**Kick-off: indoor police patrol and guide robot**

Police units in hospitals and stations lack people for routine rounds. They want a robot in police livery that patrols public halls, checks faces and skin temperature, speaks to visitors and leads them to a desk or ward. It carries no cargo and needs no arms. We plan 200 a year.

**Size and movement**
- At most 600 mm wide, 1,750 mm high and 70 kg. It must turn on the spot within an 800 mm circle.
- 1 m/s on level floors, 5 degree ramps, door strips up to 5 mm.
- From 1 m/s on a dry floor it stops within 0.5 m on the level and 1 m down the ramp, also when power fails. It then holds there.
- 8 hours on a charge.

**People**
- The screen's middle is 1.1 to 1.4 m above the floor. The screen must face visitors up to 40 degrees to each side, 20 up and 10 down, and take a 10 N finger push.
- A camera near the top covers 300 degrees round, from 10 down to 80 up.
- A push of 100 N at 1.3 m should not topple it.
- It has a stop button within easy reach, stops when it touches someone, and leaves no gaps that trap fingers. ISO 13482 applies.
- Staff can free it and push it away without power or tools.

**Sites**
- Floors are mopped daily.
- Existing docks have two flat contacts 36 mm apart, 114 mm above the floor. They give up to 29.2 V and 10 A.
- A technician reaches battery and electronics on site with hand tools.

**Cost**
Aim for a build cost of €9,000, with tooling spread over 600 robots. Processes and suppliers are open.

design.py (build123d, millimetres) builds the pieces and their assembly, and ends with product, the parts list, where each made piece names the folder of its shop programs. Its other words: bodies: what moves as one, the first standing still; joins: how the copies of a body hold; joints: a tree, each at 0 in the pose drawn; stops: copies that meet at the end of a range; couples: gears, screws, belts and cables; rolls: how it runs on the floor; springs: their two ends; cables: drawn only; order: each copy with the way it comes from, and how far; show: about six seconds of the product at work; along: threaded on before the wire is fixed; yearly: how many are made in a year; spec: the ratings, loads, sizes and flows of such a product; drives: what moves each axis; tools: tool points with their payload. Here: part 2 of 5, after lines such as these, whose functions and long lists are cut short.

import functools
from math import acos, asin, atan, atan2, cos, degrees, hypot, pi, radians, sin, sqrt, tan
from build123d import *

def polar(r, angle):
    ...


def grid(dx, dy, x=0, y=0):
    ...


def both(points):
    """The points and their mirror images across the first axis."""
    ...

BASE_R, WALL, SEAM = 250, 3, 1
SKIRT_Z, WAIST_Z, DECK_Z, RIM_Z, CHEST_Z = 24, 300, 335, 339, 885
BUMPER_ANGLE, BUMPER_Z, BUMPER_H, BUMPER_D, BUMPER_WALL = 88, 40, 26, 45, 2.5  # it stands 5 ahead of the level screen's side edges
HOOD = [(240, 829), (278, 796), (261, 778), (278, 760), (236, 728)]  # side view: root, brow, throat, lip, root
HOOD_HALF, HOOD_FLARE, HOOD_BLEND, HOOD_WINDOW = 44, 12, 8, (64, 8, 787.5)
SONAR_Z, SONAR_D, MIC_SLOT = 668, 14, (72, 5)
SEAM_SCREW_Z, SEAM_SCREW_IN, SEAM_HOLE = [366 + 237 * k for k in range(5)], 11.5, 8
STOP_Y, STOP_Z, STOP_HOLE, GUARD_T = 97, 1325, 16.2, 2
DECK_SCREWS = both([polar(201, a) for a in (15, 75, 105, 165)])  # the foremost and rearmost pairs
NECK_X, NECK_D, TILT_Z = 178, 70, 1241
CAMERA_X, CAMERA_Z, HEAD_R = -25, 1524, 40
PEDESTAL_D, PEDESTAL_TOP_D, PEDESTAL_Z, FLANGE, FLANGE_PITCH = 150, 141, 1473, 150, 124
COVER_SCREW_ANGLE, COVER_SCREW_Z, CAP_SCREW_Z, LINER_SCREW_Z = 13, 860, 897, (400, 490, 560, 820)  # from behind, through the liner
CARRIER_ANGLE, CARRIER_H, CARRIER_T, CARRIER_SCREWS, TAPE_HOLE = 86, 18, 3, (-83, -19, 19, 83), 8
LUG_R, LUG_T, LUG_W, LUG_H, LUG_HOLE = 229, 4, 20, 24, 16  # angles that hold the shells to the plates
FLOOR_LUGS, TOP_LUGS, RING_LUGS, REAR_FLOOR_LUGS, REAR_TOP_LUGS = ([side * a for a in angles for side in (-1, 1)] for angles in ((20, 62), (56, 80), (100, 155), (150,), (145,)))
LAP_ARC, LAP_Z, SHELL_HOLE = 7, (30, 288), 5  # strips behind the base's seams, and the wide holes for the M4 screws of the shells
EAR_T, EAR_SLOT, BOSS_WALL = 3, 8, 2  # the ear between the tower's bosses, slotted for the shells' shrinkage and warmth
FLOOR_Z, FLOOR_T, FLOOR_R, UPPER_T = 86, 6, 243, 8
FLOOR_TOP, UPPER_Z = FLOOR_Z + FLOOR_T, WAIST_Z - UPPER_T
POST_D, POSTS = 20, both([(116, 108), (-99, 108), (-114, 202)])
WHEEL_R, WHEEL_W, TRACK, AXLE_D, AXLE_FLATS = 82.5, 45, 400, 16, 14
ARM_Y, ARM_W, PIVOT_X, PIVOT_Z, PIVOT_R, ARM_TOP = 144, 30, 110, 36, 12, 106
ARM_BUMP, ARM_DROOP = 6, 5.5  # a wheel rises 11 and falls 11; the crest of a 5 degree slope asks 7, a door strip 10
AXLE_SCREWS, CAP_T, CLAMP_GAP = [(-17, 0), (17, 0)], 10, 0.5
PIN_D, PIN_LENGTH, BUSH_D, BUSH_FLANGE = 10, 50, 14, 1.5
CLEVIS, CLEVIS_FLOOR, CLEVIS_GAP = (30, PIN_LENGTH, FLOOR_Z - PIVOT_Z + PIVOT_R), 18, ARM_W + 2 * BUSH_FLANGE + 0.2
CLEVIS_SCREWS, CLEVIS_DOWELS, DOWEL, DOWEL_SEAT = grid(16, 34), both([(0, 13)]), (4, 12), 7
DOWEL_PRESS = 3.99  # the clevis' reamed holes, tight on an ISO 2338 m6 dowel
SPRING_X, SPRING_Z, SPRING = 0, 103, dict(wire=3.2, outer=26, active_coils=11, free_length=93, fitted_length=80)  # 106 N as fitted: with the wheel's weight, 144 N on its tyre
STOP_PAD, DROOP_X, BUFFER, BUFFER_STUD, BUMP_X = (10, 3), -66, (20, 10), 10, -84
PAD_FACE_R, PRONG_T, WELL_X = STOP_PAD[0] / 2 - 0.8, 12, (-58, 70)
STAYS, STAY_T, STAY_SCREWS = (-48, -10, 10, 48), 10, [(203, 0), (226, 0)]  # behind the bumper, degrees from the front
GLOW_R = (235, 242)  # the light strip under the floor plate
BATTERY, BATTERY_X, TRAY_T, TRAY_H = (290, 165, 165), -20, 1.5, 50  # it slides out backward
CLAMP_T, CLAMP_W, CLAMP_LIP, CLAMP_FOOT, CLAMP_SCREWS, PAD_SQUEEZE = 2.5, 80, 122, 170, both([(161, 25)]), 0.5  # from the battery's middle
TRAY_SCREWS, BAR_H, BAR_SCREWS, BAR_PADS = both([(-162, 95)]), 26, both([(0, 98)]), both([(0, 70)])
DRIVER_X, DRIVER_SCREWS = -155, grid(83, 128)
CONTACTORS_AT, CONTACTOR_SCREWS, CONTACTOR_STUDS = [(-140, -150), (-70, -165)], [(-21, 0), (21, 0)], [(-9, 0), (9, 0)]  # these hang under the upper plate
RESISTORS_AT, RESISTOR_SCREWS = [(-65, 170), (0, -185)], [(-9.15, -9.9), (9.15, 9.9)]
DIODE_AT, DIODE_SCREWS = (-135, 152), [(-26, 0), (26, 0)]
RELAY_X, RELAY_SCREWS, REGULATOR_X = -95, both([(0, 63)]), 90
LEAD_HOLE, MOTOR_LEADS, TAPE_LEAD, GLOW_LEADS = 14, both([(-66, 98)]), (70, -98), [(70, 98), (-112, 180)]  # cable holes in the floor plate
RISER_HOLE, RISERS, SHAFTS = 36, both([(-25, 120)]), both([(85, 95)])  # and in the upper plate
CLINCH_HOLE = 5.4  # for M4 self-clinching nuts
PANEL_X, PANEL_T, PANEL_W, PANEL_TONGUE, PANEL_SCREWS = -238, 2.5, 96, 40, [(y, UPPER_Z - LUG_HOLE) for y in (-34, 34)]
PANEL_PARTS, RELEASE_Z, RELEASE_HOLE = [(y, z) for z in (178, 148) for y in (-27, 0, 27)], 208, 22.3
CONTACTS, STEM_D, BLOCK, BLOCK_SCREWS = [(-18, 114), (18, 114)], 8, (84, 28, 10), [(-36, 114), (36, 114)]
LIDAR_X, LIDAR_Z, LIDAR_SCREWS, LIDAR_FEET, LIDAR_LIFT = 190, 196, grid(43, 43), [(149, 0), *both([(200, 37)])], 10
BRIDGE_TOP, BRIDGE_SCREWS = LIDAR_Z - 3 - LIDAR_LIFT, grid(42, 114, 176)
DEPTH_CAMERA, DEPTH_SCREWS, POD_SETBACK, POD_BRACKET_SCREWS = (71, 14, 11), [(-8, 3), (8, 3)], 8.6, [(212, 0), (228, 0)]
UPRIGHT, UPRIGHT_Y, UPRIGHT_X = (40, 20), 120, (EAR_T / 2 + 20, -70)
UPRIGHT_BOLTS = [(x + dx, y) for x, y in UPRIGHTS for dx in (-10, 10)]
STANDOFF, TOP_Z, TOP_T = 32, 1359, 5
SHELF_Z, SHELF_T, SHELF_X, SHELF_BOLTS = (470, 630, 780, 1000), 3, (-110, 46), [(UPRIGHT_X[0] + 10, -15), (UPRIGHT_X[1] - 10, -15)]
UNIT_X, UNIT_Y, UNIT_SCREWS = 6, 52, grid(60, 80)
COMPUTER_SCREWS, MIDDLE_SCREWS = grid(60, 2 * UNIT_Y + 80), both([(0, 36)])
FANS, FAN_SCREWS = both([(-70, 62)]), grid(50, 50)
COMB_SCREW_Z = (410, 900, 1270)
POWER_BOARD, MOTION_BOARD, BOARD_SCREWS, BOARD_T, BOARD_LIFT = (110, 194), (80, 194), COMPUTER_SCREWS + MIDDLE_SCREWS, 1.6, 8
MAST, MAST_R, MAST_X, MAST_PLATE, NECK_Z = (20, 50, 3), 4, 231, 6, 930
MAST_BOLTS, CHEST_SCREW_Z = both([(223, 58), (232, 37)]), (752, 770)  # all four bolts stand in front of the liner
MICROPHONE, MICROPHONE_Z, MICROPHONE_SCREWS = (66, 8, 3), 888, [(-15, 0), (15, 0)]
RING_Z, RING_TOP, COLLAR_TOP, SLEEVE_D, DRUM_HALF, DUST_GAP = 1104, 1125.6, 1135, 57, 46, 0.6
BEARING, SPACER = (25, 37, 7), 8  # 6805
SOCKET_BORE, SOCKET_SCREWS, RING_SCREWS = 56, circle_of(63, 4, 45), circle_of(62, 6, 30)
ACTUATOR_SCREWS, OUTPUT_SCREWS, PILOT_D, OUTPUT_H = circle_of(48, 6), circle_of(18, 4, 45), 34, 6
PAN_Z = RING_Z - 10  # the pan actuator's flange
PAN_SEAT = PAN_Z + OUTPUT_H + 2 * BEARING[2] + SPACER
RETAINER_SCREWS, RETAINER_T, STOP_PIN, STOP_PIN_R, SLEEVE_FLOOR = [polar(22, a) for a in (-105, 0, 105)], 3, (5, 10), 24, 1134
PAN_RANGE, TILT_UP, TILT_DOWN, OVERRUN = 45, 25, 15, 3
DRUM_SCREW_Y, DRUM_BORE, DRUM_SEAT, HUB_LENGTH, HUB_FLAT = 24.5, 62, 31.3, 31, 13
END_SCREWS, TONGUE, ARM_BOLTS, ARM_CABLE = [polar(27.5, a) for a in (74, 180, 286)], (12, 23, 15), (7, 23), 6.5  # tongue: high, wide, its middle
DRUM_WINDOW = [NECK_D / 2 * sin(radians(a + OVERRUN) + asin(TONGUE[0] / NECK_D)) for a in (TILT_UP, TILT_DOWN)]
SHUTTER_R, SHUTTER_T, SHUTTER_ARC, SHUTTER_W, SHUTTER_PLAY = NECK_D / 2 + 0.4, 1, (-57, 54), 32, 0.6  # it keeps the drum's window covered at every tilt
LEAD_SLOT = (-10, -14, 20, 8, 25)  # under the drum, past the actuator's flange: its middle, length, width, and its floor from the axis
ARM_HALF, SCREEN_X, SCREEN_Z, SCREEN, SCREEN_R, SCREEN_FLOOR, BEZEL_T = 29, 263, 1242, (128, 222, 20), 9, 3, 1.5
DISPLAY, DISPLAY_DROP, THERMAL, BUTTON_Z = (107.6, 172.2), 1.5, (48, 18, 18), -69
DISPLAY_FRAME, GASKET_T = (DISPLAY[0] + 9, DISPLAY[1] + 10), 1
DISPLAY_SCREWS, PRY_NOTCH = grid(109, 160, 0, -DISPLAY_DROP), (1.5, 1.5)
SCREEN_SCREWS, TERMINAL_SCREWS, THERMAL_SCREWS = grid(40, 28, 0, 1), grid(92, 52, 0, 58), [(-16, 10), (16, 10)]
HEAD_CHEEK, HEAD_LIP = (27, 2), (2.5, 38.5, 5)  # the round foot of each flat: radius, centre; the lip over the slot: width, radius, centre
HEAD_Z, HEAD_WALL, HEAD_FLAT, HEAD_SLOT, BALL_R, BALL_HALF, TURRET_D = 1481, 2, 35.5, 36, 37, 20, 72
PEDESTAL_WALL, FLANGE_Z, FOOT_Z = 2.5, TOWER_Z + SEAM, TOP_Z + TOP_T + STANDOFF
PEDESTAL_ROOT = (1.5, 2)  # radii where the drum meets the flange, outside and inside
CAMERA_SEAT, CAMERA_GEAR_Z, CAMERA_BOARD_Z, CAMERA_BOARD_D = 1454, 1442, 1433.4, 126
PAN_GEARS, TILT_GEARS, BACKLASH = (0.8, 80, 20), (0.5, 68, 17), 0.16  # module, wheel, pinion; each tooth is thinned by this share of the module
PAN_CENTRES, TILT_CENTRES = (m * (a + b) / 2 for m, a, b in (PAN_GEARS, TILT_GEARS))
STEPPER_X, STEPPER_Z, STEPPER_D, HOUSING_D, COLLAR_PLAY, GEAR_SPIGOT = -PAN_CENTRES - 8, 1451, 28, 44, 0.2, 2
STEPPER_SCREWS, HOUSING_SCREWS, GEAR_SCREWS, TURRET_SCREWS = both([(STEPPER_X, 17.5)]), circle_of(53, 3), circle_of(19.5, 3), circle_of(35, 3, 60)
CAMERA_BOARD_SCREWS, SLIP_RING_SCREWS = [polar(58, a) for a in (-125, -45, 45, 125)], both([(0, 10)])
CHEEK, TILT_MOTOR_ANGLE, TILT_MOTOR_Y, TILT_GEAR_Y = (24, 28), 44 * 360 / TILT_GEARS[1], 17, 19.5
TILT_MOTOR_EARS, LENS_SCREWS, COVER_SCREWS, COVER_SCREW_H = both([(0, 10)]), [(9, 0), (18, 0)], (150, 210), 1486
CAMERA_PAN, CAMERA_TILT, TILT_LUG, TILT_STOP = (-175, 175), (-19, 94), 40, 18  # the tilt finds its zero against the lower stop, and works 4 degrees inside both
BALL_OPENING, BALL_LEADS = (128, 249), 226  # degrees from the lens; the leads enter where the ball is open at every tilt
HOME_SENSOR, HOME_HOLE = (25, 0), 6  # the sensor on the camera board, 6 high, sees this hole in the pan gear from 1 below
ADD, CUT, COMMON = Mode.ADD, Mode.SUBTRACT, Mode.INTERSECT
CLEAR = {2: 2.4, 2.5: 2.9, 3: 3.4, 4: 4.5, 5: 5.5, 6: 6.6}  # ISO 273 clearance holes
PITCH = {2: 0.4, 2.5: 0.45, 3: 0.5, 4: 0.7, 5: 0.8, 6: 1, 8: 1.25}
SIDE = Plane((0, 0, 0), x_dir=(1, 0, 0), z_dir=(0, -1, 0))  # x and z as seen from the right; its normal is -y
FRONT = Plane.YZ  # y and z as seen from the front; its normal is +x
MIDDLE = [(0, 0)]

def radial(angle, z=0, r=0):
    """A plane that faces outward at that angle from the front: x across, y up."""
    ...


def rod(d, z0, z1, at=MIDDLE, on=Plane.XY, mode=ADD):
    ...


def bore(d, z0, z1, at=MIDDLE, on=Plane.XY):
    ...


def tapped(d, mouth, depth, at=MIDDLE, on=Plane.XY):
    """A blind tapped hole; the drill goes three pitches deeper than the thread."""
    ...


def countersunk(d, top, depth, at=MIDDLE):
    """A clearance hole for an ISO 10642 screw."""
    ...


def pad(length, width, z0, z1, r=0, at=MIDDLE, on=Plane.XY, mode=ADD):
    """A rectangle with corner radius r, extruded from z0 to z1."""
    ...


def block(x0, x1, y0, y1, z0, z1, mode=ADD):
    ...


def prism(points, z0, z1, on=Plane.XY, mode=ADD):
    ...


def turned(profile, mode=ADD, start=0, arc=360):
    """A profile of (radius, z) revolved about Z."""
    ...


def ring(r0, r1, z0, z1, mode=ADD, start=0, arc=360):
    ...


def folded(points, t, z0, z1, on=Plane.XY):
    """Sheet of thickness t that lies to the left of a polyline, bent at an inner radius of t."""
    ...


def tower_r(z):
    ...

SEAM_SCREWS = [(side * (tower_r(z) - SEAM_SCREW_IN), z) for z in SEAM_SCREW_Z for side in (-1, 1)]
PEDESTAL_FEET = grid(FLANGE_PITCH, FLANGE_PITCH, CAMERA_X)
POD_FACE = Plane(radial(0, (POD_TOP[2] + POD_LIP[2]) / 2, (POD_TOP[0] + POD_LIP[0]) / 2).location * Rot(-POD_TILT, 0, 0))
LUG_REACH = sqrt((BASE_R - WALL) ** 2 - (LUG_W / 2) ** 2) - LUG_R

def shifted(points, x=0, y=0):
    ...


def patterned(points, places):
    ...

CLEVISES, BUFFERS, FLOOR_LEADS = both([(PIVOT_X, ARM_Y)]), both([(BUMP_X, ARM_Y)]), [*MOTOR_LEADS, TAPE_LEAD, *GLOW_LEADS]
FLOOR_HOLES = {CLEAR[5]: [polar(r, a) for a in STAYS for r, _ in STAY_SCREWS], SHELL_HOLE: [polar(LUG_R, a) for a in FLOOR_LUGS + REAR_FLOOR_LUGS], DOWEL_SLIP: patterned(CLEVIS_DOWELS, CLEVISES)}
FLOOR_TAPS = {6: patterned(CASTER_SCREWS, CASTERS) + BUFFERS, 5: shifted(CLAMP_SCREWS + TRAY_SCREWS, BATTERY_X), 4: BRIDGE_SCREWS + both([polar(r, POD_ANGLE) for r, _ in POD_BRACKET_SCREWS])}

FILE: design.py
def make_floor_plate():
    with BuildPart() as part:
        rod(2 * FLOOR_R, 0, FLOOR_T)
        halves = [[(way * 92, 250), (way * 92, TRACK / 2 - 28, 5), (x, TRACK / 2 - 28, 3), (x, ARM_Y - 32, 5)] for way, x in zip((-1, 1), WELL_X)]
        for side in (-1, 1):
            prism([(x, side * y, *r) for x, y, *r in halves[0] + halves[1][::-1]], 0, FLOOR_T, mode=CUT)
        pad(20, PANEL_TONGUE + 4, 0, FLOOR_T, 1.5, [(PANEL_X + PANEL_T - 10, 0)], mode=CUT)
        bore(CLEAR[6], 0, FLOOR_T, POSTS + patterned(CLEVIS_SCREWS, CLEVISES))
        bore(LEAD_HOLE, 0, FLOOR_T, FLOOR_LEADS)
        for d, at in (*FLOOR_HOLES.items(), *FLOOR_TAPS.items()):
            bore(d, 0, FLOOR_T, at)
    return part.part


PANEL_LUGS = [(PANEL_X + PANEL_T + LUG_REACH, y) for y, _ in PANEL_SCREWS]
UPPER_HOLES = {CLEAR[6]: POSTS + UPRIGHT_BOLTS + both([(SPRING_X, ARM_Y)]), SHELL_HOLE: [polar(LUG_R, a) for a in TOP_LUGS + REAR_TOP_LUGS] + PANEL_LUGS}
UPPER_TAPS = {6: MAST_BOLTS, 3: shifted(UNIT_SCREWS, UNIT_X) + shifted(UNIT_SCREWS, REGULATOR_X) + patterned([(x, -y) for x, y in RESISTOR_SCREWS], RESISTORS_AT),
              4: [*DECK_SCREWS, *[polar(LUG_R, a) for a in RING_LUGS], *shifted(DRIVER_SCREWS, DRIVER_X), *shifted(RELAY_SCREWS, RELAY_X), *shifted(DIODE_SCREWS, *DIODE_AT), *patterned(CONTACTOR_SCREWS, CONTACTORS_AT)]}


def make_upper_plate():
    with BuildPart() as part:
        rod(2 * (BASE_R - WALL - 0.5), 0, UPPER_T)
        for d, at in (UPPER_HOLES | UPPER_TAPS).items():
            bore(d, 0, UPPER_T, at)
        bore(RISER_HOLE, 0, UPPER_T, RISERS + SHAFTS)
        pad(14, 36, 0, UPPER_T, 7, [(MAST_X, 0)], mode=CUT)
    return part.part


def chamfered(d, z0, z1, c=0.5):
    """A plain round, from z0 to z1."""
    return [(d / 2 - c, z0), (d / 2, z0 + c), (d / 2, z1 - c), (d / 2 - c, z1)]


def closed(outside, inside=0):
    return [(inside, outside[0][1]), *outside, (inside, outside[-1][1])]


POST_LENGTH, POST_THREAD = UPPER_Z - FLOOR_TOP, 16


def make_post():
    with BuildPart() as part:
        turned(closed(chamfered(POST_D, 0, POST_LENGTH)))
        tapped(6, 0, POST_THREAD)
        tapped(6, POST_LENGTH, -POST_THREAD)
    return part.part


def prong(tip, root, z, swing, thick):
    """Corners of a prong of the arm's tail, from its root round its tip; its face lies level at the height z when the arm has swung so far."""
    corners = [(root, z, 8), (tip, z, 3), (tip, z + thick, 3), (root + 8, z + thick, 10)]
    turned_back = [(Vector(x - PIVOT_X, z - PIVOT_Z).rotate(Axis.Z, swing), r) for x, z, r in corners]
    return [(PIVOT_X + p.X, PIVOT_Z + p.Y, r) for p, r in turned_back]


ARM_BOSS_Z = WHEEL_R - AXLE_FLATS / 2 + CLAMP_GAP
DROOP_PRONG = prong(DROOP_X - 9, WELL_X[0] + 4, FLOOR_TOP + STOP_PAD[1], -ARM_DROOP, PRONG_T)
BUMP_PRONG = prong(BUMP_X - 13, WELL_X[0] + 12, FLOOR_Z - BUFFER[1], ARM_BUMP, -PRONG_T)
ARM_OUTLINE = [(PIVOT_X + PIVOT_R, PIVOT_Z - PIVOT_R, 11.5), (PIVOT_X + PIVOT_R, PIVOT_Z + PIVOT_R, 11.5), (96, PIVOT_Z + PIVOT_R, 10), (32, ARM_TOP, 10), (-20, ARM_TOP, 10),
               *DROOP_PRONG[::-1], *BUMP_PRONG[:-1], (-34, BUMP_PRONG[-1][1], 10), (-34, ARM_BOSS_Z, 7), (30, ARM_BOSS_Z, 7), (84, PIVOT_Z - PIVOT_R, 10)]


def make_wheel_arm():
    """Its forked tail straddles the floor plate, between the buffer below and the droop pad above."""
    with BuildPart() as part:
        prism(ARM_OUTLINE, -ARM_W / 2, ARM_W / 2, SIDE)
        block(-AXLE_D / 2 - 0.05, AXLE_D / 2 + 0.05, -ARM_W, ARM_W, 0, WHEEL_R + AXLE_FLATS / 2, CUT)
        bore(BUSH_D, -ARM_W, ARM_W, [(PIVOT_X, PIVOT_Z)], SIDE)
        bore(SPRING["outer"] + 1, SPRING_Z, ARM_TOP, [(SPRING_X, 0)])
        tapped(6, ARM_BOSS_Z, 12, AXLE_SCREWS)
    return part.part


def make_axle_cap():
    with BuildPart() as part:
        pad(52, ARM_W, 0, CAP_T, 3)
        bore(CLEAR[6], 0, CAP_T, AXLE_SCREWS)
    return part.part


CLEVIS_THREAD = 12


def make_clevis():
    """It hangs under the floor plate, where two dowels set the wheel's direction."""
    with BuildPart() as part:
        pad(*CLEVIS[:2], 0, CLEVIS[2])
        pad(50, CLEVIS_GAP, CLEVIS_FLOOR, CLEVIS[2], mode=CUT)
        bore(PIN_D, -PIN_LENGTH, PIN_LENGTH, [(0, FLOOR_Z - PIVOT_Z)], SIDE)
        tapped(6, 0, CLEVIS_THREAD, CLEVIS_SCREWS)
        bore(DOWEL_PRESS, 0, CLEVIS_FLOOR, CLEVIS_DOWELS)
    return part.part


STAY_NOSE, STAY_THREAD = BASE_R - WALL - 0.5, 11.5
STAY = [(196, FLOOR_Z), (196, FLOOR_Z - 18, 3), (STAY_NOSE - 10, BUMPER_Z - CARRIER_H / 2, 3), (STAY_NOSE, BUMPER_Z - CARRIER_H / 2, 2), (STAY_NOSE, FLOOR_Z - 8, 2), (GLOW_R[0] - 1.5, FLOOR_Z - 8, 2), (GLOW_R[0] - 1.5, FLOOR_Z)]


def make_bumper_stay():
    """Stands close behind the skirt, and takes a bump from the bumper's carrier to the floor plate."""
    with BuildPart() as part:
        prism(STAY, -STAY_T / 2, STAY_T / 2, SIDE)
        tapped(5, FLOOR_Z, -STAY_THREAD, STAY_SCREWS)
    return part.part


PIN_GRIP = PIN_LENGTH + 0.4  # the clevis from the widest flat bar
PIVOT_PIN = [(PIN_D / 2 - 0.6, -PIN_GRIP - 3.5), (PIN_D / 2 - 0.015, -PIN_GRIP - 2.5), (PIN_D / 2 - 0.015, 0), (7, 0), (7, 2), (6.5, 2.5)]
CLIP_GROOVE = (8, -PIN_GRIP - 1.15, -PIN_GRIP - 0.1)  # DIN 6799 8


def make_pivot_pin():
    with BuildPart() as part:
        turned(closed(PIVOT_PIN))
        ring(CLIP_GROOVE[0] / 2, PIN_D, *CLIP_GROOVE[1:], CUT)
    return part.part


PIVOT_BUSH, BUSH_BORE = [(BUSH_D / 2 - 0.3, -12), (BUSH_D / 2 + 0.02, -11), (BUSH_D / 2 + 0.02, 0), (9, 0), (9, BUSH_FLANGE)], PIN_D + 0.04


def make_pivot_bush():
    with BuildPart() as part:
        turned(closed(PIVOT_BUSH, BUSH_BORE / 2))
    return part.part


def make_wheel_spring():
    with BuildPart() as part:
        ring(SPRING["outer"] / 2 - SPRING["wire"], SPRING["outer"] / 2, 0, SPRING["fitted_length"])
    return part.part


SPRING_SEAT = SPRING_Z + SPRING["fitted_length"] - UPPER_Z
SPRING_POST = [(7, SPRING_SEAT - 12), (9, SPRING_SEAT - 6), (9, SPRING_SEAT), (14, SPRING_SEAT), (14, -0.5), (13.5, 0)]


def make_spring_post():
    """Seats and centres the spring."""
    with BuildPart() as part:
        turned(closed(SPRING_POST))
        tapped(6, 0, -POST_THREAD)
    return part.part


BAR_X, BAR_Z, CLAMP_Z = -BATTERY[0] / 2 - STOP_PAD[1] + PAD_SQUEEZE, TRAY_H - BAR_H / 2, BATTERY[2] + 0.5


def make_battery_tray():
    """The battery's bar is screwed to its two ears."""
    y = BATTERY[1] / 2 + 1 + TRAY_T
    with BuildPart() as ear:
        folded([(BAR_X + 12, y), (BAR_X + TRAY_T, y), (BAR_X + TRAY_T, BAR_SCREWS[1][1] + 9)], TRAY_T, TRAY_H - BAR_H, TRAY_H)
        bore(CLINCH_HOLE, BAR_X, BAR_X + TRAY_T, [(BAR_SCREWS[1][1], BAR_Z)], FRONT)
    with BuildPart() as part:
        folded([(-y, TRAY_H), (-y, 0), (y, 0), (y, TRAY_H)], TRAY_T, BAR_X + 12, -BAR_X - 12, FRONT)
        add([ear.part, ear.part.mirror(Plane.XZ)])
        pad(2 * CLAMP_FOOT, CLAMP_W, 0, TRAY_T, 3)
        pad(20, 2 * TRAY_SCREWS[1][1] + 16, 0, TRAY_T, 3, [(TRAY_SCREWS[1][0], 0)])
        block(TRAY_SCREWS[1][0], 0, 6 - y, y - 6, 0, TRAY_T)
        bore(CLEAR[5], 0, TRAY_T, CLAMP_SCREWS + TRAY_SCREWS)
        pad(150, 100, 0, TRAY_T, 15, mode=CUT)
    return part.part


def make_battery_clamp():
    """The pack slides freely under its flared lip, and the pads of the bar behind press it against this wall."""
    x = BATTERY[0] / 2
    with BuildPart() as part:
        folded([(CLAMP_LIP - 12, CLAMP_Z + 4), (CLAMP_LIP, CLAMP_Z), (x, CLAMP_Z), (x, 0), (CLAMP_FOOT, 0)], CLAMP_T, -CLAMP_W / 2, CLAMP_W / 2, SIDE)
        bore(CLEAR[5], 0, CLAMP_T, CLAMP_SCREWS)
    return part.part


def make_battery_bar():
    with BuildPart() as part:
        pad(BAR_H, 2 * BAR_SCREWS[1][1] + 18, 0, CLAMP_T, 4)
        bore(CLEAR[4], 0, CLAMP_T, BAR_SCREWS)
    return part.part


def hat(half, high, foot):
    return [(-foot, 0), (-half, 0), (-half, high), (half, high), (half, 0), (foot, 0)]


def make_lidar_bridge():
    with BuildPart() as part:
        folded(hat(47, BRIDGE_TOP - 2 - FLOOR_TOP, 64), 2, 140, 210, FRONT)
        bore(CLEAR[4], 0, 2, BRIDGE_SCREWS)
        bore(CLINCH_HOLE, BRIDGE_TOP - 3 - FLOOR_TOP, BRIDGE_TOP, LIDAR_FEET)
    return part.part


def make_lidar_plate():
    with BuildPart() as part:
        prism([(141, -30, 5), (165, -44, 5), (LIDAR_X + 28, -44, 5), (LIDAR_X + 28, 44, 5), (165, 44, 5), (141, 30, 5)], 0, 3)
        bore(CLEAR[4], 0, 3, LIDAR_FEET)
        bore(CLEAR[3], 0, 3, shifted(LIDAR_SCREWS, LIDAR_X))
    return part.part


POD_BACK = POD_FACE.offset(-POD_SETBACK - DEPTH_CAMERA[2])
BROW = Vector(HOOD[1][0] - HOOD[2][0], 0, HOOD[1][1] - HOOD[2][1]).normalized()
BROW_FACE = Plane(Vector(HOOD[2][0], 0, HOOD[2][1]) + BROW * ((HOOD_WINDOW[2] - 1.8 - HOOD[2][1]) / BROW.Z), x_dir=(0, 1, 0), z_dir=(BROW.Z, 0, -BROW.X))
CHEST_BACK = BROW_FACE.offset(-WALL - 4 - DEPTH_CAMERA[2])


def bracket_leg(back, x):
    """Where a camera's back meets the upright at x, and the end of the leg that carries it."""
    knee, end = back.origin + back.y_dir * ((x - back.origin.X) / back.y_dir.X), back.origin + back.y_dir * 8
    return [(knee.X, knee.Z), (end.X, end.Z)]


def make_pod_bracket():
    with BuildPart() as part:
        folded([(205, FLOOR_TOP), (244, FLOOR_TOP), *bracket_leg(POD_BACK, 244)], 1.5, -13, 13, SIDE)
        bore(CLEAR[4], FLOOR_TOP, FLOOR_TOP + 2, POD_BRACKET_SCREWS)
        bore(CLEAR[3], -2, 1, DEPTH_SCREWS, POD_BACK)
    return part.part


def make_chest_bracket():
    x = MAST_X + MAST[0] / 2 + 1.5
    with BuildPart() as part:
        folded([(x, CHEST_SCREW_Z[0] - 7), *bracket_leg(CHEST_BACK, x)], 1.5, -13, 13, SIDE)
        bore(CLEAR[3], x - 2, x + 1, [(0, z) for z in CHEST_SCREW_Z], FRONT)
        bore(CLEAR[3], -2, 1, DEPTH_SCREWS, CHEST_BACK)
    return part.part


def make_service_panel():
    """It hangs on two lugs, and its tongue takes the dock's push to the floor plate. With the release cables unhooked, its leads let it lie on the floor while the battery comes out."""
    half = [(PANEL_TONGUE / 2, FLOOR_Z + 0.5, 1), (PANEL_TONGUE / 2, FLOOR_TOP + 0.5), (PANEL_W / 2, FLOOR_TOP + 0.5, 3), (PANEL_W / 2, UPPER_Z - 6, 3)]
    with BuildPart() as part:
        prism(half + [(-y, *rest) for y, *rest in half[::-1]], PANEL_X, PANEL_X + PANEL_T, FRONT)
        pad(58, 22, PANEL_X, PANEL_X + PANEL_T, 4, [(0, CONTACTS[0][1])], FRONT, CUT)
        bore(STOP_HOLE, PANEL_X, PANEL_X + PANEL_T, PANEL_PARTS, FRONT)
        bore(RELEASE_HOLE, PANEL_X, PANEL_X + PANEL_T, [(0, RELEASE_Z)], FRONT)
        bore(CLEAR[4], PANEL_X, PANEL_X + PANEL_T, BLOCK_SCREWS + PANEL_SCREWS, FRONT)
    return part.part


def make_contact_block():
    with BuildPart() as part:
        pad(*BLOCK[:2], 0, BLOCK[2], 4)
        bore(STEM_D, 0, BLOCK[2], [(y, 0) for y, _ in CONTACTS])
        bore(4, 0, BLOCK[2], [(y, 0) for y, _ in BLOCK_SCREWS])
    return part.part


STEM_OUT, STEM_R, TERMINAL_T, WASHER_T = 5, STEM_D / 2 + 0.04, 0.8, 0.5
CONTACT = [(STEM_R - 0.3, -BLOCK[2] - STEM_OUT), (STEM_R, 0.6 - BLOCK[2] - STEM_OUT), (STEM_R, 0), (10, 0), (10, 2.5), (9, 3.5)]
STEM_GRIP = BLOCK[2] + 0.9  # the block from the thickest acetal sheet
STEM_GROOVE = (7, -STEM_GRIP - 1, -STEM_GRIP)  # DIN 6799 7


def make_charging_contact():
    """Pressed through the block and clipped behind it; the terminal is screwed to the stem's end, metal on metal."""
    with BuildPart() as part:
        turned(closed(CONTACT))
        ring(STEM_GROOVE[0] / 2, STEM_D, *STEM_GROOVE[1:], CUT)
        tapped(4, CONTACT[0][1], 8.5)
    return part.part


# ---------------------------------------------------------------- tower frame and neck mast
def upright_section():
    """The outline of a 20 x 40 slot-6 profile."""
    slot = [(-3.1, 0), (-3.1, 1.8), (-5.5, 1.8), (-5.5, 3.4), (-2.9, 6), (2.9, 6), (5.5, 3.4), (5.5, 1.8), (3.1, 1.8), (3.1, 0)]
    x, y = UPRIGHT[0] / 2, UPRIGHT[1] / 2
    half = [(1 - x, -y), *[(at + a, b - y) for at in (-10, 10) for a, b in slot], (x - 1, -y), (x, 1 - y), *[(x - b, a) for a, b in slot], (x, y - 1)]
    return half + [(-a, -b) for a, b in half]


UPRIGHT_VOID = [(-2.6, -8.2), (2.6, -8.2), (2.6, -5.8), (5.6, -2.9), (5.6, 2.9), (2.6, 5.8), (2.6, 8.2), (-2.6, 8.2), (-2.6, 5.8), (-5.6, 2.9), (-5.6, -2.9), (-2.6, -5.8)]
UPRIGHT_LENGTH, UPRIGHT_BORES = TOP_Z - WAIST_Z, [(-10, 0), (10, 0)]


def make_upright():
    with BuildPart() as part:
        prism(upright_section(), 0, UPRIGHT_LENGTH)
        prism(UPRIGHT_VOID, 0, UPRIGHT_LENGTH, mode=CUT)
        bore(5, 0, UPRIGHT_LENGTH, UPRIGHT_BORES)
        bore(6, 0, POST_THREAD, UPRIGHT_BORES)
        bore(6, UPRIGHT_LENGTH - POST_THREAD, UPRIGHT_LENGTH, UPRIGHT_BORES)
    return part.part


SHELF_HALF = UPRIGHT_Y - UPRIGHT[1] / 2
SHELF_TAPS, FAN_NUTS = patterned(UNIT_SCREWS, both([(UNIT_X, UNIT_Y)])) + shifted(MIDDLE_SCREWS, UNIT_X), patterned(FAN_SCREWS, FANS)


def make_shelf():
    with BuildPart() as part:
        folded([(SHELF_HALF, -26), (SHELF_HALF, 0), (-SHELF_HALF, 0), (-SHELF_HALF, -26)], SHELF_T, *SHELF_X, FRONT)
        bore(CLEAR[5], -SHELF_HALF, SHELF_HALF, SHELF_BOLTS, SIDE)
        bore(57, -SHELF_T, 0, FANS)
        bore(3, -SHELF_T, 0, SHELF_TAPS)
        bore(CLINCH_HOLE, -SHELF_T, 0, FAN_NUTS)
    return part.part


def make_top_plate():
    with BuildPart() as part:
        pad(142, 2 * UPRIGHT_Y + UPRIGHT[1], 0, TOP_T, 8, [(CAMERA_X, 0)])
        bore(CLEAR[6], 0, TOP_T, UPRIGHT_BOLTS)
        bore(4, 0, TOP_T, PEDESTAL_FEET)
        bore(30, 0, TOP_T, [(CAMERA_X, 0)])
    return part.part


def make_seam_comb():
    """Its ears lie between the bosses of the two tower halves."""
    inner, outer = UPRIGHT_Y - 9, UPRIGHT_Y + 12
    ears = [p for z in SEAM_SCREW_Z for tip in [tower_r(z) - WALL - 1] for p in ((outer, z - 14, 3), (tip, z - 10, 3), (tip, z + 10, 3), (outer, z + 14, 3))]
    with BuildPart() as part:
        prism([(inner, ears[0][1], 3), *ears, (inner, ears[-1][1], 3)], 0, EAR_T)
        pad(SHELL_HOLE, EAR_SLOT, 0, EAR_T, SHELL_HOLE / 2, [(y, z) for y, z in SEAM_SCREWS if y > 0], mode=CUT)
        bore(CLEAR[5], 0, EAR_T, [(UPRIGHT_Y, z) for z in COMB_SCREW_Z])
    return part.part


MAST_Z = (WAIST_Z + MAST_PLATE, NECK_Z - MAST_PLATE)
MAST_HOLES = [(0, SONAR_Z), (0, 815)]
MAST_BACK_TAPS, MAST_FRONT_TAPS = [(0, z) for z in (*LINER_SCREW_Z, CAP_SCREW_Z)], [(0, z) for z in CHEST_SCREW_Z] + shifted(MICROPHONE_SCREWS, 0, MICROPHONE_Z)


def make_mast():
    back, front = -MAST[0] / 2, MAST[0] / 2
    with BuildPart() as part:
        pad(*MAST[:2], *MAST_Z, MAST_R)
        pad(MAST[0] - 2 * MAST[2], MAST[1] - 2 * MAST[2], *MAST_Z, MAST_R - MAST[2], mode=CUT)
        bore(3, back, 0, MAST_BACK_TAPS, FRONT)
        bore(3, 0, front, MAST_FRONT_TAPS, FRONT)
        bore(18, 0, front, MAST_HOLES, FRONT)
    return part.part


def make_mast_foot():
    with BuildPart() as part:
        pad(70, 84, 0, MAST_PLATE, 8, [(223, 0)])
        pad(50, 136, 0, MAST_PLATE, 8, [(233, 0)])
        rod(2 * (BASE_R - WALL - 1), 0, MAST_PLATE, mode=COMMON)
        bore(CLEAR[6], 0, MAST_PLATE, MAST_BOLTS)
        pad(14, 36, 0, MAST_PLATE, 7, [(MAST_X, 0)], mode=CUT)
    return part.part


def make_mast_head():
    reach = MAST_X + MAST[0] / 2 - NECK_X
    with BuildPart() as part:
        rod(NECK_D, 0, MAST_PLATE)
        prism([(0, -MAST[1] / 2), (reach, -MAST[1] / 2, MAST_R), (reach, MAST[1] / 2, MAST_R), (0, MAST[1] / 2)], 0, MAST_PLATE)
        bore(CLEAR[4], 0, MAST_PLATE, SOCKET_SCREWS)
    return part.part


# ---------------------------------------------------------------- neck
SOCKET_LENGTH, SOCKET_CABLE_Z, SOCKET_CABLE_D, TUBE_BORE = RING_Z - NECK_Z, 17, 16, 55
SOCKET_SEAT = [(SOCKET_BORE / 2 + 0.4, SOCKET_LENGTH), (SOCKET_BORE / 2, SOCKET_LENGTH - 0.4), (SOCKET_BORE / 2, SOCKET_LENGTH - 12), (TUBE_BORE / 2, SOCKET_LENGTH - 13)]

def make_neck_socket():
    with BuildPart() as part:
        turned([(TUBE_BORE / 2, 0), (NECK_D / 2, 0), (NECK_D / 2, SOCKET_LENGTH), *SOCKET_SEAT])
        tapped(4, 0, 12, SOCKET_SCREWS)
        tapped(3, SOCKET_LENGTH, -9, RING_SCREWS)
        bore(SOCKET_CABLE_D, 0, NECK_D, [(0, SOCKET_CABLE_Z)], FRONT)
    return part.part


SEAT_R, SPIGOT_R = BEARING[1] / 2, SOCKET_BORE / 2 - 0.03
NECK_RING = [(SPIGOT_R - 0.5, 0), (SPIGOT_R, 0.5), (SPIGOT_R, RING_Z - PAN_Z), (NECK_D / 2, RING_Z - PAN_Z), (NECK_D / 2, RING_TOP - PAN_Z - 0.5), (NECK_D / 2 - 0.5, RING_TOP - PAN_Z)]
NECK_RING_BORE = [(27, RING_TOP - PAN_Z), (27, PAN_SEAT - PAN_Z), (SEAT_R + 0.4, PAN_SEAT - PAN_Z), (SEAT_R, PAN_SEAT - PAN_Z - 0.4), (SEAT_R, OUTPUT_H), (PILOT_D / 2, OUTPUT_H), (PILOT_D / 2, 0)]
RING_SCREW_Z = RING_TOP - 4


def make_neck_ring():
    """The lighter ring: it holds both pan bearings, and the actuator hangs under it."""
    with BuildPart() as part:
        turned(NECK_RING + NECK_RING_BORE)
        bore(CLEAR[3], RING_Z - PAN_Z, 40, RING_SCREWS)
        bore(6.2, RING_SCREW_Z - PAN_Z, 40, RING_SCREWS)
        tapped(3, 0, 7.5, ACTUATOR_SCREWS)
        tapped(3, PAN_SEAT - PAN_Z, -6, RETAINER_SCREWS)
    return part.part


OUTER_SPACER, INNER_SPACER = (PILOT_D / 2, SEAT_R - 0.05), (BEARING[0] / 2 + 0.05, 14.25)


def make_outer_spacer():
    with BuildPart() as part:
        ring(*OUTER_SPACER, 0, SPACER)
    return part.part


def make_inner_spacer():
    with BuildPart() as part:
        ring(*INNER_SPACER, 0, SPACER)
    return part.part


def make_bearing_retainer():
    """The stop pin runs in its notch."""
    half = PAN_RANGE + OVERRUN + degrees(asin(STOP_PIN[0] / 2 / STOP_PIN_R))
    with BuildPart() as part:
        ring(PILOT_D / 2, 26.5, 0, RETAINER_T)
        ring(STOP_PIN_R - STOP_PIN[0] / 2 - 0.5, 30, 0, RETAINER_T, CUT, 180 - half, 2 * half)
        countersunk(3, RETAINER_T, RETAINER_T, RETAINER_SCREWS)
    return part.part


JOURNAL_R, SLEEVE_TOP = BEARING[0] / 2 - 0.005, TILT_Z - 21.5
SLEEVE_FOOT = [(JOURNAL_R - 0.5, PAN_Z + OUTPUT_H), (JOURNAL_R, PAN_Z + OUTPUT_H + 1), (JOURNAL_R, PAN_SEAT), (INNER_SPACER[1], PAN_SEAT), (INNER_SPACER[1], RING_TOP + DUST_GAP),
               (NECK_D / 2 - 0.5, RING_TOP + DUST_GAP), (NECK_D / 2, RING_TOP + DUST_GAP + 0.5)]
STOP_PIN_Z = PAN_SEAT + 0.3
SLEEVE_BODY, SLEEVE_BORE = [(NECK_D / 2, COLLAR_TOP - 1.5), (NECK_D / 2 - 1.5, COLLAR_TOP), (SLEEVE_D / 2, COLLAR_TOP), (SLEEVE_D / 2, SLEEVE_TOP)], 41
RELIEF_R, RELIEF_END, RELIEF_Y, RELIEF_ARC = SHUTTER_R + SHUTTER_T + 0.5, 8, -3, (-73, -25)  # the shutter dips into the saddle here
RELIEF_TOP = TILT_Z - 27  # the relief's tip ends in a flat land


def make_neck_sleeve():
    with BuildPart() as part:
        turned([(4, SLEEVE_FOOT[0][1]), *SLEEVE_FOOT, *SLEEVE_BODY, (SLEEVE_BORE / 2, SLEEVE_TOP), (SLEEVE_BORE / 2, SLEEVE_FLOOR), (4, SLEEVE_FLOOR)])
        bore(NECK_D, -40, 40, [(0, TILT_Z)], SIDE)
        with BuildSketch(SIDE.offset(-RELIEF_Y).shift_origin((0, RELIEF_Y, TILT_Z))) as relief:
            Circle(RELIEF_R)
            Polygon((0, 0), *[polar(NECK_D, a) for a in RELIEF_ARC], align=None, mode=COMMON)
            with Locations(polar(RELIEF_R - RELIEF_END, RELIEF_ARC[0])):
                Circle(RELIEF_END)
        extrude(relief.sketch, NECK_D / 2, dir=(0, 1, 0), mode=CUT)
        block(0, NECK_D / 2, RELIEF_Y, NECK_D / 2, RELIEF_TOP, TILT_Z, CUT)
        bore(CLEAR[3], PAN_Z, SLEEVE_FLOOR, OUTPUT_SCREWS)
        bore(STOP_PIN[0], RING_TOP, STOP_PIN_Z + STOP_PIN[1] + 1, [(-STOP_PIN_R, 0)])
        tapped(4, TILT_Z - NECK_D / 2 + 0.1, -10, both([(0, DRUM_SCREW_Y)]))
    return part.part


TILT_FLANGE, TIGHT_R = -BEARING[2] - OUTPUT_H, SEAT_R - 0.01  # N7 seats
DRUM_FAR = [(DRUM_BORE / 2 + 0.4, DRUM_HALF), (DRUM_BORE / 2, DRUM_HALF - 0.4), (DRUM_BORE / 2, HUB_LENGTH), (24, HUB_LENGTH), (24, 0), (SEAT_R + 0.4, 0), (TIGHT_R, -0.4), (TIGHT_R, -BEARING[2]), (PILOT_D / 2, -BEARING[2]), (PILOT_D / 2, TILT_FLANGE)]
DRUM_NEAR = [(DRUM_BORE / 2 + 0.4, -DRUM_HALF), (DRUM_BORE / 2, 0.4 - DRUM_HALF), (DRUM_BORE / 2, TILT_FLANGE)]
UNDER_DRUM = Plane((0, 0, 0), x_dir=(1, 0, 0), z_dir=(0, 1, 0))  # in the drum Z is the tilt axis and +Y is down
DRUM_SCREWS, DRUM_CABLE, DRUM_CABLE_D = both([(0, DRUM_SCREW_Y)]), [(0, -10)], 10


def make_drum():
    with BuildPart() as part:
        turned([(NECK_D / 2, -DRUM_HALF), (NECK_D / 2, DRUM_HALF), *DRUM_FAR, *DRUM_NEAR[::-1]])
        pad(sum(DRUM_WINDOW), TONGUE[1] + 5, 11, NECK_D, 2.5, [((DRUM_WINDOW[1] - DRUM_WINDOW[0]) / 2, TONGUE[2])], FRONT, CUT)
        bore(8, -NECK_D, 0, DRUM_SCREWS, UNDER_DRUM)
        bore(7.5, 0, DRUM_SEAT, DRUM_SCREWS, UNDER_DRUM)
        bore(CLEAR[4], 0, NECK_D, DRUM_SCREWS, UNDER_DRUM)
        bore(DRUM_CABLE_D, 10, NECK_D, DRUM_CABLE, UNDER_DRUM)
        x, z, length, width, floor = LEAD_SLOT
        pad(width, length, floor, NECK_D, width / 2, [(x, -z)], UNDER_DRUM, CUT)
        bore(3, TILT_FLANGE, TILT_FLANGE + 7.5, ACTUATOR_SCREWS)
        bore(3 - PITCH[3], TILT_FLANGE, TILT_FLANGE + 9, ACTUATOR_SCREWS)
        tapped(3, HUB_LENGTH, -9, END_SCREWS)
        for end in (-1, 1):  # a blade goes in here, underneath, to lever a cap off
            block(-NECK_D, NECK_D, NECK_D / 2 - PRY_NOTCH[0], NECK_D, end * (DRUM_HALF - PRY_NOTCH[1]), end * DRUM_HALF, CUT)
    return part.part


HUB_R, HUB_FLARE = 16, 2.5
HUB_END = [(JOURNAL_R - 0.5, -BEARING[2]), (JOURNAL_R, 1 - BEARING[2]), (JOURNAL_R, 0), (INNER_SPACER[1], 0), (INNER_SPACER[1], 1), (HUB_R, 1)]
HUB_FAR = [(r, HUB_LENGTH - z) for r, z in HUB_END]


def make_tilt_hub():
    with BuildPart() as part:
        turned(closed(HUB_END + HUB_FAR[::-1]))
        block(HUB_FLAT, 20, -20, 20, TONGUE[2] - TONGUE[1] / 2 - 0.05, TONGUE[2] + TONGUE[1] / 2 + 0.05, CUT)
        bore(CLEAR[3], -BEARING[2], HUB_LENGTH + BEARING[2], OUTPUT_SCREWS)
        bore(ARM_CABLE, -20, 20, [(0, TONGUE[2])], FRONT)
        with Locations(FRONT.offset(-HUB_R) * Pos(0, TONGUE[2])):  # the lead's way in is flared
            Cone(ARM_CABLE / 2 + HUB_FLARE, ARM_CABLE / 2, HUB_FLARE, align=(Align.CENTER, Align.CENTER, Align.MIN), mode=CUT)
        tapped(4, HUB_FLAT, -9, [(0, z) for z in ARM_BOLTS], FRONT)
    return part.part


END_PLATE = [(DRUM_BORE / 2 - 0.5, 0), (DRUM_BORE / 2 - 0.02, 0.5), (DRUM_BORE / 2 - 0.02, 5), (22, 5), (22, 10)]
END_PLATE_BORE = [(SEAT_R + 0.4, 0), (TIGHT_R, 0.4), (TIGHT_R, BEARING[2]), (PILOT_D / 2, BEARING[2]), (PILOT_D / 2, 10)]


def make_drum_end():
    with BuildPart() as part:
        turned(END_PLATE + END_PLATE_BORE[::-1])
        bore(CLEAR[3], 0, 5, END_SCREWS)
    return part.part


DRUM_CAP = [(DRUM_BORE / 2 - 0.5, -5), (DRUM_BORE / 2 - 0.1, -4.6), (DRUM_BORE / 2 - 0.1, 0), (NECK_D / 2, 0), (NECK_D / 2, 1), (NECK_D / 2 - 1.5, 2.5)]
DRUM_CAP_BORE, CAP_RING, CAP_GROOVE = 55, (58, 2), (58.6, -3.7, -1)  # the O-ring is squeezed 15%


def make_drum_cap():
    with BuildPart() as part:
        turned(closed(DRUM_CAP))
        ring(CAP_GROOVE[0] / 2, DRUM_BORE, *CAP_GROOVE[1:], CUT)
        bore(DRUM_CAP_BORE, -5, 0)
    return part.part


DRUM_PLUG = [(3.6, -6), (3.95, -5.5), (3.95, 0), (4.6, 0), (4.6, 2.5), (11, 2.5), (11, 5)]
PLUG_RING, PLUG_GROOVE = (5.5, 1.5), (5.6, -4, -2)  # the O-ring is squeezed 20%


def make_drum_plug():
    with BuildPart() as part:
        turned(closed(DRUM_PLUG))
        ring(PLUG_GROOVE[0] / 2, 5, *PLUG_GROOVE[1:], CUT)
    return part.part


ARM_FACE, ARM_SEAT, ARM_BACK_R, TONGUE_END, TONGUE_R = SCREEN_X - NECK_X, 41, SHUTTER_R + SHUTTER_T, 38, 3.5
ARM_SIDE = [(10, 25), (ARM_FACE, 25), (ARM_FACE, -20), (72, -20, 20), (33, -9), (10, -9)]  # tilted down, its underside still opens 60 degrees from the neck
ARM_TAPS = shifted(SCREEN_SCREWS, 0, SCREEN_Z - TILT_Z)


def make_arm_tongue():
    """Joins hub and arm through the drum's window."""
    with BuildPart() as part:
        pad(TONGUE[1], TONGUE[0], HUB_FLAT, TONGUE_END, TONGUE_R, [(TONGUE[2], 0)], FRONT)
        bore(CLEAR[4], 0, TONGUE_END, [(y, 0) for y in ARM_BOLTS], FRONT)
        bore(ARM_CABLE, 0, TONGUE_END, [(TONGUE[2], 0)], FRONT)
    return part.part


def make_shutter():
    """Bonded to the back of the arm, round the tongue, it runs 0.4 off the drum."""
    with BuildPart() as part:
        ring(SHUTTER_R, SHUTTER_R + SHUTTER_T, -SHUTTER_W / 2, SHUTTER_W / 2, start=SHUTTER_ARC[0], arc=SHUTTER_ARC[1] - SHUTTER_ARC[0])
        pad(TONGUE[0] + SHUTTER_PLAY, TONGUE[1] + SHUTTER_PLAY, 0, NECK_D, TONGUE_R, on=FRONT, mode=CUT)
    return part.part


def make_screen_arm():
    with BuildPart() as part:
        prism(ARM_SIDE, -ARM_HALF, ARM_HALF, SIDE)
        bore(2 * ARM_BACK_R, -ARM_HALF, ARM_HALF, on=SIDE)
        pad(TONGUE[1] + 0.1, TONGUE[0] + 0.1, 0, TONGUE_END, TONGUE_R, [(TONGUE[2], 0)], FRONT, CUT)
        bore(CLEAR[4], 0, ARM_FACE, [(y, 0) for y in ARM_BOLTS], FRONT)
        bore(7.5, ARM_SEAT, ARM_FACE, [(y, 0) for y in ARM_BOLTS], FRONT)
        bore(ARM_CABLE, 0, ARM_FACE, [(TONGUE[2], 0)], FRONT)
        tapped(4, ARM_FACE, -9, ARM_TAPS, FRONT)
    return part.part


SCREEN_TOP = Plane((0, SCREEN[1] / 2, 0), x_dir=(-1, 0, 0), z_dir=(0, 1, 0))
SCREEN_SIDE = Plane((-SCREEN[0] / 2, BUTTON_Z, 12), x_dir=(0, 1, 0), z_dir=(-1, 0, 0))
SCREEN_CABLE = [(TONGUE[2], TILT_Z - SCREEN_Z)]


def make_screen_housing():
    w, h, deep = SCREEN
    with BuildPart() as part:
        pad(w, h, 0, deep, SCREEN_R)
        pad(w - 6, h - 6, SCREEN_FLOOR, deep, SCREEN_R - 3, mode=CUT)
        pad(w - 2.4, h - 2.4, deep - BEZEL_T, deep, SCREEN_R - 1.2, mode=CUT)
        bore(CLEAR[4], 0, SCREEN_FLOOR, SCREEN_SCREWS)
        bore(3, 0, SCREEN_FLOOR, TERMINAL_SCREWS)
        bore(CLEAR[3], 0, SCREEN_FLOOR, DISPLAY_SCREWS)
        bore(8, 0, SCREEN_FLOOR, SCREEN_CABLE)
        bore(3, -3, 0, THERMAL_SCREWS, SCREEN_TOP)
        bore(5, -3, 0, [(0, 10)], SCREEN_TOP)
        bore(7, -3, 0, on=SCREEN_SIDE)
    return part.part


FACE_CAMERA = [(0, 97)]


def make_bezel():
    with BuildPart() as part:
        pad(SCREEN[0] - 3.1, SCREEN[1] - 3.1, 0, BEZEL_T, SCREEN_R - 1.5)
        pad(DISPLAY[0] + 2, DISPLAY[1] + 2, 0, BEZEL_T, 1, [(0, -DISPLAY_DROP)], mode=CUT)
        bore(5, 0, BEZEL_T, FACE_CAMERA)
        pad(12, 2, 0, BEZEL_T, 1, [(-42, 97), (42, 97)], mode=CUT)
    return part.part


def make_display_gasket():
    """Double-sided foam tape that holds the bezel on the display's frame."""
    with BuildPart() as part:
        pad(*DISPLAY_FRAME, 0, GASKET_T, 1)
        pad(DISPLAY[0] + 0.6, DISPLAY[1] + 0.6, 0, GASKET_T, 0.5, mode=CUT)
    return part.part


# ---------------------------------------------------------------- pan-tilt camera
def gear(module, count, z0, z1):
    """Involute spur teeth of 20 degrees, one of them on +X."""
    pitch = module * count / 2
    base, root, tip = pitch * cos(radians(20)), pitch - 1.25 * module, pitch + module
    involute = lambda r: tan(a := acos(min(base / r, 1))) - a
    half = lambda r: degrees((pi / 2 - BACKLASH) * module / (2 * pitch) + involute(pitch) - involute(r))
    radii = [max(base, root), pitch, tip]
    with BuildLine(mode=Mode.PRIVATE) as tooth:
        for side in (-1, 1):
            ThreePointArc(*[polar(r, side * half(r)) for r in radii])
            if base > root:
                Line(polar(root, side * half(root)), polar(base, side * half(base)))
        Line(polar(tip, -half(tip)), polar(tip, half(tip)))
        Line(polar(root, half(root)), polar(root, 360 / count - half(root)))
    extrude(Face(Wire([Pos(0, 0, z0) * Rot(0, 0, 360 * k / count) * e for k in range(count) for e in tooth.edges()])), z1 - z0, dir=(0, 0, 1))


CEILING, SEAT_TOP, TURRET_Z = PEDESTAL_Z - 3, CAMERA_SEAT + 2 * BEARING[2], PEDESTAL_Z + DUST_GAP


def posts(d, z0, z1, at):
    with Locations(*[(x, y, z0) for x, y in at]):
        Cone(d / 2, d / 2 + (z1 - z0) * tan(radians(0.6)), z1 - z0, align=(Align.CENTER, Align.CENTER, Align.MIN))


def pins(d, z0, z1, at, mode=CUT):
    with Locations(*[(x, y, z0) for x, y in at]):
        Cone(d / 2 + (z1 - z0) * tan(radians(0.6)), d / 2, z1 - z0, align=(Align.CENTER, Align.CENTER, Align.MIN), mode=mode)


def make_pedestal():
    r0, r1, w = PEDESTAL_D / 2 - 0.5, PEDESTAL_TOP_D / 2, PEDESTAL_WALL
    with BuildPart() as part:
        turned([(r0 - w, FLANGE_Z, PEDESTAL_ROOT[1]), (FLANGE, FLANGE_Z), (FLANGE, FLANGE_Z + w), (r0, FLANGE_Z + w, PEDESTAL_ROOT[0]),
                (r1, PEDESTAL_Z, 7), (0, PEDESTAL_Z), (0, CEILING), (r1 - w, CEILING, 4.5)])
        pad(FLANGE, FLANGE, FLANGE_Z, PEDESTAL_Z, 5, mode=COMMON)
        posts(8.8, FOOT_Z, FLANGE_Z, grid(FLANGE_PITCH, FLANGE_PITCH))
        pins(CLEAR[4], FOOT_Z, FLANGE_Z + w, grid(FLANGE_PITCH, FLANGE_PITCH))
        for d, floor, at in ((HOUSING_D, SEAT_TOP, MIDDLE), (STEPPER_D, CEILING, [(STEPPER_X, 0)])):  # these two collars set the centres of the pan gears
            posts(d + 3, floor - 4, CEILING + 1, at)
            pins(d + COLLAR_PLAY, floor - 4, floor, at)
        for z, at in ((CAMERA_SEAT + 1, HOUSING_SCREWS), (STEPPER_Z + 0.8, STEPPER_SCREWS), (CAMERA_BOARD_Z + BOARD_T, CAMERA_BOARD_SCREWS)):
            posts(5.8, z, CEILING, at)
            pins(2.2, z, z + 10, at)
        bore(PILOT_D, SEAT_TOP, PEDESTAL_Z)
        bore(41, PEDESTAL_Z - 1.5, PEDESTAL_Z)
    return part.part


CAMERA_HOUSING = [(HOUSING_D / 2 - 0.5, 2 * BEARING[2]), (HOUSING_D / 2, 2 * BEARING[2] - 0.5), (HOUSING_D / 2, 1), (31, 1), (31, -2)]
CAMERA_HOUSING_BORE = [(SEAT_R + 0.4, 2 * BEARING[2]), (SEAT_R, 2 * BEARING[2] - 0.4), (SEAT_R, 0), (PILOT_D / 2, 0), (PILOT_D / 2, -2)]


def make_camera_bearing_housing():
    with BuildPart() as part:
        turned(CAMERA_HOUSING + CAMERA_HOUSING_BORE[::-1])
        bore(CLEAR[3], -2, 1, HOUSING_SCREWS)
    return part.part


SPINDLE_FOOT = CAMERA_SEAT - GEAR_SPIGOT  # the journal runs on into the pan gear, and centres it
CAMERA_SPINDLE = [(JOURNAL_R - 0.5, SPINDLE_FOOT), (JOURNAL_R, SPINDLE_FOOT + 0.5), (JOURNAL_R, SEAT_TOP), (INNER_SPACER[1], SEAT_TOP), (INNER_SPACER[1], TURRET_Z), (22, TURRET_Z), (22, TURRET_Z + 4)]
SPINDLE_BORE = 14


def make_camera_spindle():
    with BuildPart() as part:
        turned(closed(CAMERA_SPINDLE, SPINDLE_BORE / 2))
        tapped(3, SPINDLE_FOOT, 8, GEAR_SCREWS)
        bore(3, TURRET_Z, TURRET_Z + 4, TURRET_SCREWS)
    return part.part


PAN_FACE, TILT_FACE, PAN_SHAFT, TILT_SHAFT, BALL_AXLE = 6, 3.5, (5, 3), (3, 2), 8
PAN_EYE, TILT_EYE = ([size + 0.04 for size in shaft] for shaft in (PAN_SHAFT, TILT_SHAFT))  # the flats drive; retaining compound fills the play
TILT_HUB_D, TILT_WEB, TILT_GEAR_SCREWS = 22, 1.5, both([(0, 7.5)])


def make_pan_gear():
    with BuildPart() as part:
        gear(*PAN_GEARS[:2], 0, PAN_FACE)
        rod(2 * INNER_SPACER[1], PAN_FACE, CAMERA_SEAT - CAMERA_GEAR_Z)
        bore(SPINDLE_BORE, 0, 20)
        bore(BEARING[0] + 0.04, SPINDLE_FOOT - CAMERA_GEAR_Z, 20)
        bore(CLEAR[3], 0, 20, GEAR_SCREWS)
        bore(HOME_HOLE, 0, PAN_FACE, [HOME_SENSOR])
    return part.part


def make_pan_pinion():
    with BuildPart() as part:
        gear(PAN_GEARS[0], PAN_GEARS[2], 0, PAN_FACE)
        pad(*PAN_EYE, 0, PAN_FACE, mode=CUT)
    return part.part


def make_tilt_gear():
    with BuildPart() as part:
        gear(*TILT_GEARS[:2], 0, TILT_FACE)
        bore(BALL_AXLE, 0, TILT_FACE)
        bore(TILT_HUB_D, TILT_WEB, TILT_FACE)
        bore(CLEAR[2], 0, TILT_WEB, TILT_GEAR_SCREWS)
    return part.part


def make_tilt_pinion():
    with BuildPart() as part:
        gear(TILT_GEARS[0], TILT_GEARS[2], 0, TILT_FACE)
        pad(*TILT_EYE, 0, TILT_FACE, mode=CUT)
    return part.part


ARM_SCREW_X, CHEEK_SEAT = 26, 10.05  # the seat is reamed, with room for retaining compound
TILT_MOTOR_WAY = Vector(1, 0, 0).rotate(Axis.Y, -TILT_MOTOR_ANGLE)
TILT_MOTOR = Plane(TILT_MOTOR_WAY * TILT_CENTRES + Vector(0, TILT_MOTOR_Y, 0), x_dir=TILT_MOTOR_WAY, z_dir=(0, 1, 0))


def wedge(r0, r1, start, arc):
    return [polar(r0, start), polar(r1, start), polar(r1, start + arc), polar(r0, start + arc)]


def make_camera_yoke():
    """Its origin is where the camera's two axes cross. The ball's lug runs between two stops on the right cheek."""
    foot, top, inner = TURRET_Z - CAMERA_Z, HEAD_Z - CAMERA_Z, HEAD_R - HEAD_WALL - 0.2
    with BuildPart() as part:
        rod(TURRET_D, foot, top)
        ring(TURRET_D / 2 - 1.5, inner, top - 0.5, top + 2)
        ring(30, inner, top - 0.5, top + 10, start=COVER_SCREWS[0] - 10, arc=80)
        prism([(-13, top), (13, top), (13, 12, 11), (-13, 12, 11)], *CHEEK, SIDE)
        prism([(-24, top), (13, top), (13, 12, 11), (-9, 12, 8), (-24, -8, 3)], -CHEEK[1], -CHEEK[0], SIDE)
        for start in (180 + CAMERA_TILT[0] - TILT_LUG / 2 - TILT_STOP, 180 + CAMERA_TILT[1] + TILT_LUG / 2):
            prism(wedge(8.5, 12.5, start, TILT_STOP), BALL_HALF + 0.5, CHEEK[1], SIDE)
        rod(5, 0, CHEEK[0] - TILT_MOTOR_Y, TILT_MOTOR_EARS, TILT_MOTOR)
        bore(CLEAR[2], 0, 15, TILT_MOTOR_EARS, TILT_MOTOR)
        bore(CHEEK_SEAT, -CHEEK[1], CHEEK[1], on=SIDE)
        bore(44.3, foot, foot + 4)
        bore(SPINDLE_BORE, foot, top)
        bore(CLEAR[3], foot, top, TURRET_SCREWS)
        bore(1.7, top - 6.5, top, [(ARM_SCREW_X, 0)])
        for angle in COVER_SCREWS:
            bore(1.7, 31, HEAD_R, on=radial(angle, COVER_SCREW_H - CAMERA_Z))
    return part.part


def dome(r, flat, foot):
    with BuildPart() as part:
        with BuildSketch(SIDE):
            with BuildLine():
                Polyline((0, r), (0, foot), (r, foot), (r, 0))
                RadiusArc((r, 0), (0, r), -r)
            make_face()
        revolve(axis=Axis.Z)
        cheek = HEAD_CHEEK[0] + HEAD_R - r
        with Locations(*[Plane((0, side * flat, HEAD_CHEEK[1]), z_dir=(0, side, 0)) for side in (-1, 1)]):
            Cone(cheek, cheek + 8, 10, align=(Align.CENTER, Align.CENTER, Align.MIN), mode=CUT)
    return part.part


def make_camera_cover():
    foot, (width, r, rise) = HEAD_Z - CAMERA_Z - 0.5, HEAD_LIP
    with BuildPart() as lip:
        with Locations((0, 0, rise)):
            Sphere(r, rotation=(90, 180, 0))
        pad(100, HEAD_SLOT + 2 * width, 0, 50, HEAD_SLOT / 2 + width, [(50 - HEAD_SLOT / 2 - width, 0)], mode=COMMON)
    with BuildPart() as part:
        add(dome(HEAD_R, HEAD_FLAT, foot))
        add(lip.part)
        add(dome(HEAD_R - HEAD_WALL, HEAD_FLAT - HEAD_WALL, foot - 1), mode=CUT)
        pad(HEAD_SLOT, 100, 0, 50, HEAD_SLOT / 2, [(0, 31)], FRONT, CUT)
        bore(HEAD_SLOT, 0, 50)
        for angle in COVER_SCREWS:
            bore(CLEAR[2], 36, 45, on=radial(angle, COVER_SCREW_H - CAMERA_Z))
    return part.part


def make_camera_ball():
    """Open at the back, where the tilt motor stands inside it."""
    with BuildPart() as part:
        Sphere(BALL_R, rotation=(90, 180, 0))
        block(-50, 50, -BALL_HALF, BALL_HALF, -50, 50, COMMON)
        prism([(0, 0), *[polar(80, a) for a in BALL_OPENING]], -30, 30, SIDE, CUT)
        with BuildPart(mode=CUT):
            Sphere(BALL_R - 2, rotation=(90, 180, 0))
            for side, y in ((1, 13), (-1, 14)):
                prism([(0, 0), polar(60, -40), polar(60, 60)], side * y, side * (y + 3), SIDE, CUT)
        rod(16, 13, 16, on=SIDE)
        rod(TILT_HUB_D, -TILT_GEAR_Y, -14, on=SIDE)
        rod(BALL_AXLE - 0.1, 0.5 - CHEEK[0], -TILT_GEAR_Y, on=SIDE)
        bore(1.7, -TILT_GEAR_Y, -13, TILT_GEAR_SCREWS, SIDE)
        rod(BALL_AXLE, 16, CHEEK[0] - 0.5, on=SIDE)
        prism(wedge(3.5, 12.5, 180 - TILT_LUG / 2, TILT_LUG), 15, CHEEK[0] - 0.5, SIDE)
        for side in (-1, 1):
            bore(4, side * 18, side * CHEEK[0], on=SIDE)
        bore(CLEAR[2], 12, 17, LENS_SCREWS, SIDE)
        bore(24.4, 20, BALL_R, on=FRONT)
    return part.part


def make_rotor_arm():
    """Makes the slip ring's rotor turn with the yoke, so that the flat cable does not twist."""
    with BuildPart() as part:
        prism([(-6, -5, 2), (8, -5), (ARM_SCREW_X + 4, -3.5, 2), (ARM_SCREW_X + 4, 3.5, 2), (8, 5), (-6, 5, 2)], 0, 1)
        pad(7, 4.5, 0, 1, 0.5, mode=CUT)
        bore(CLEAR[2], 0, 1, [(ARM_SCREW_X, 0)])
    return part.part
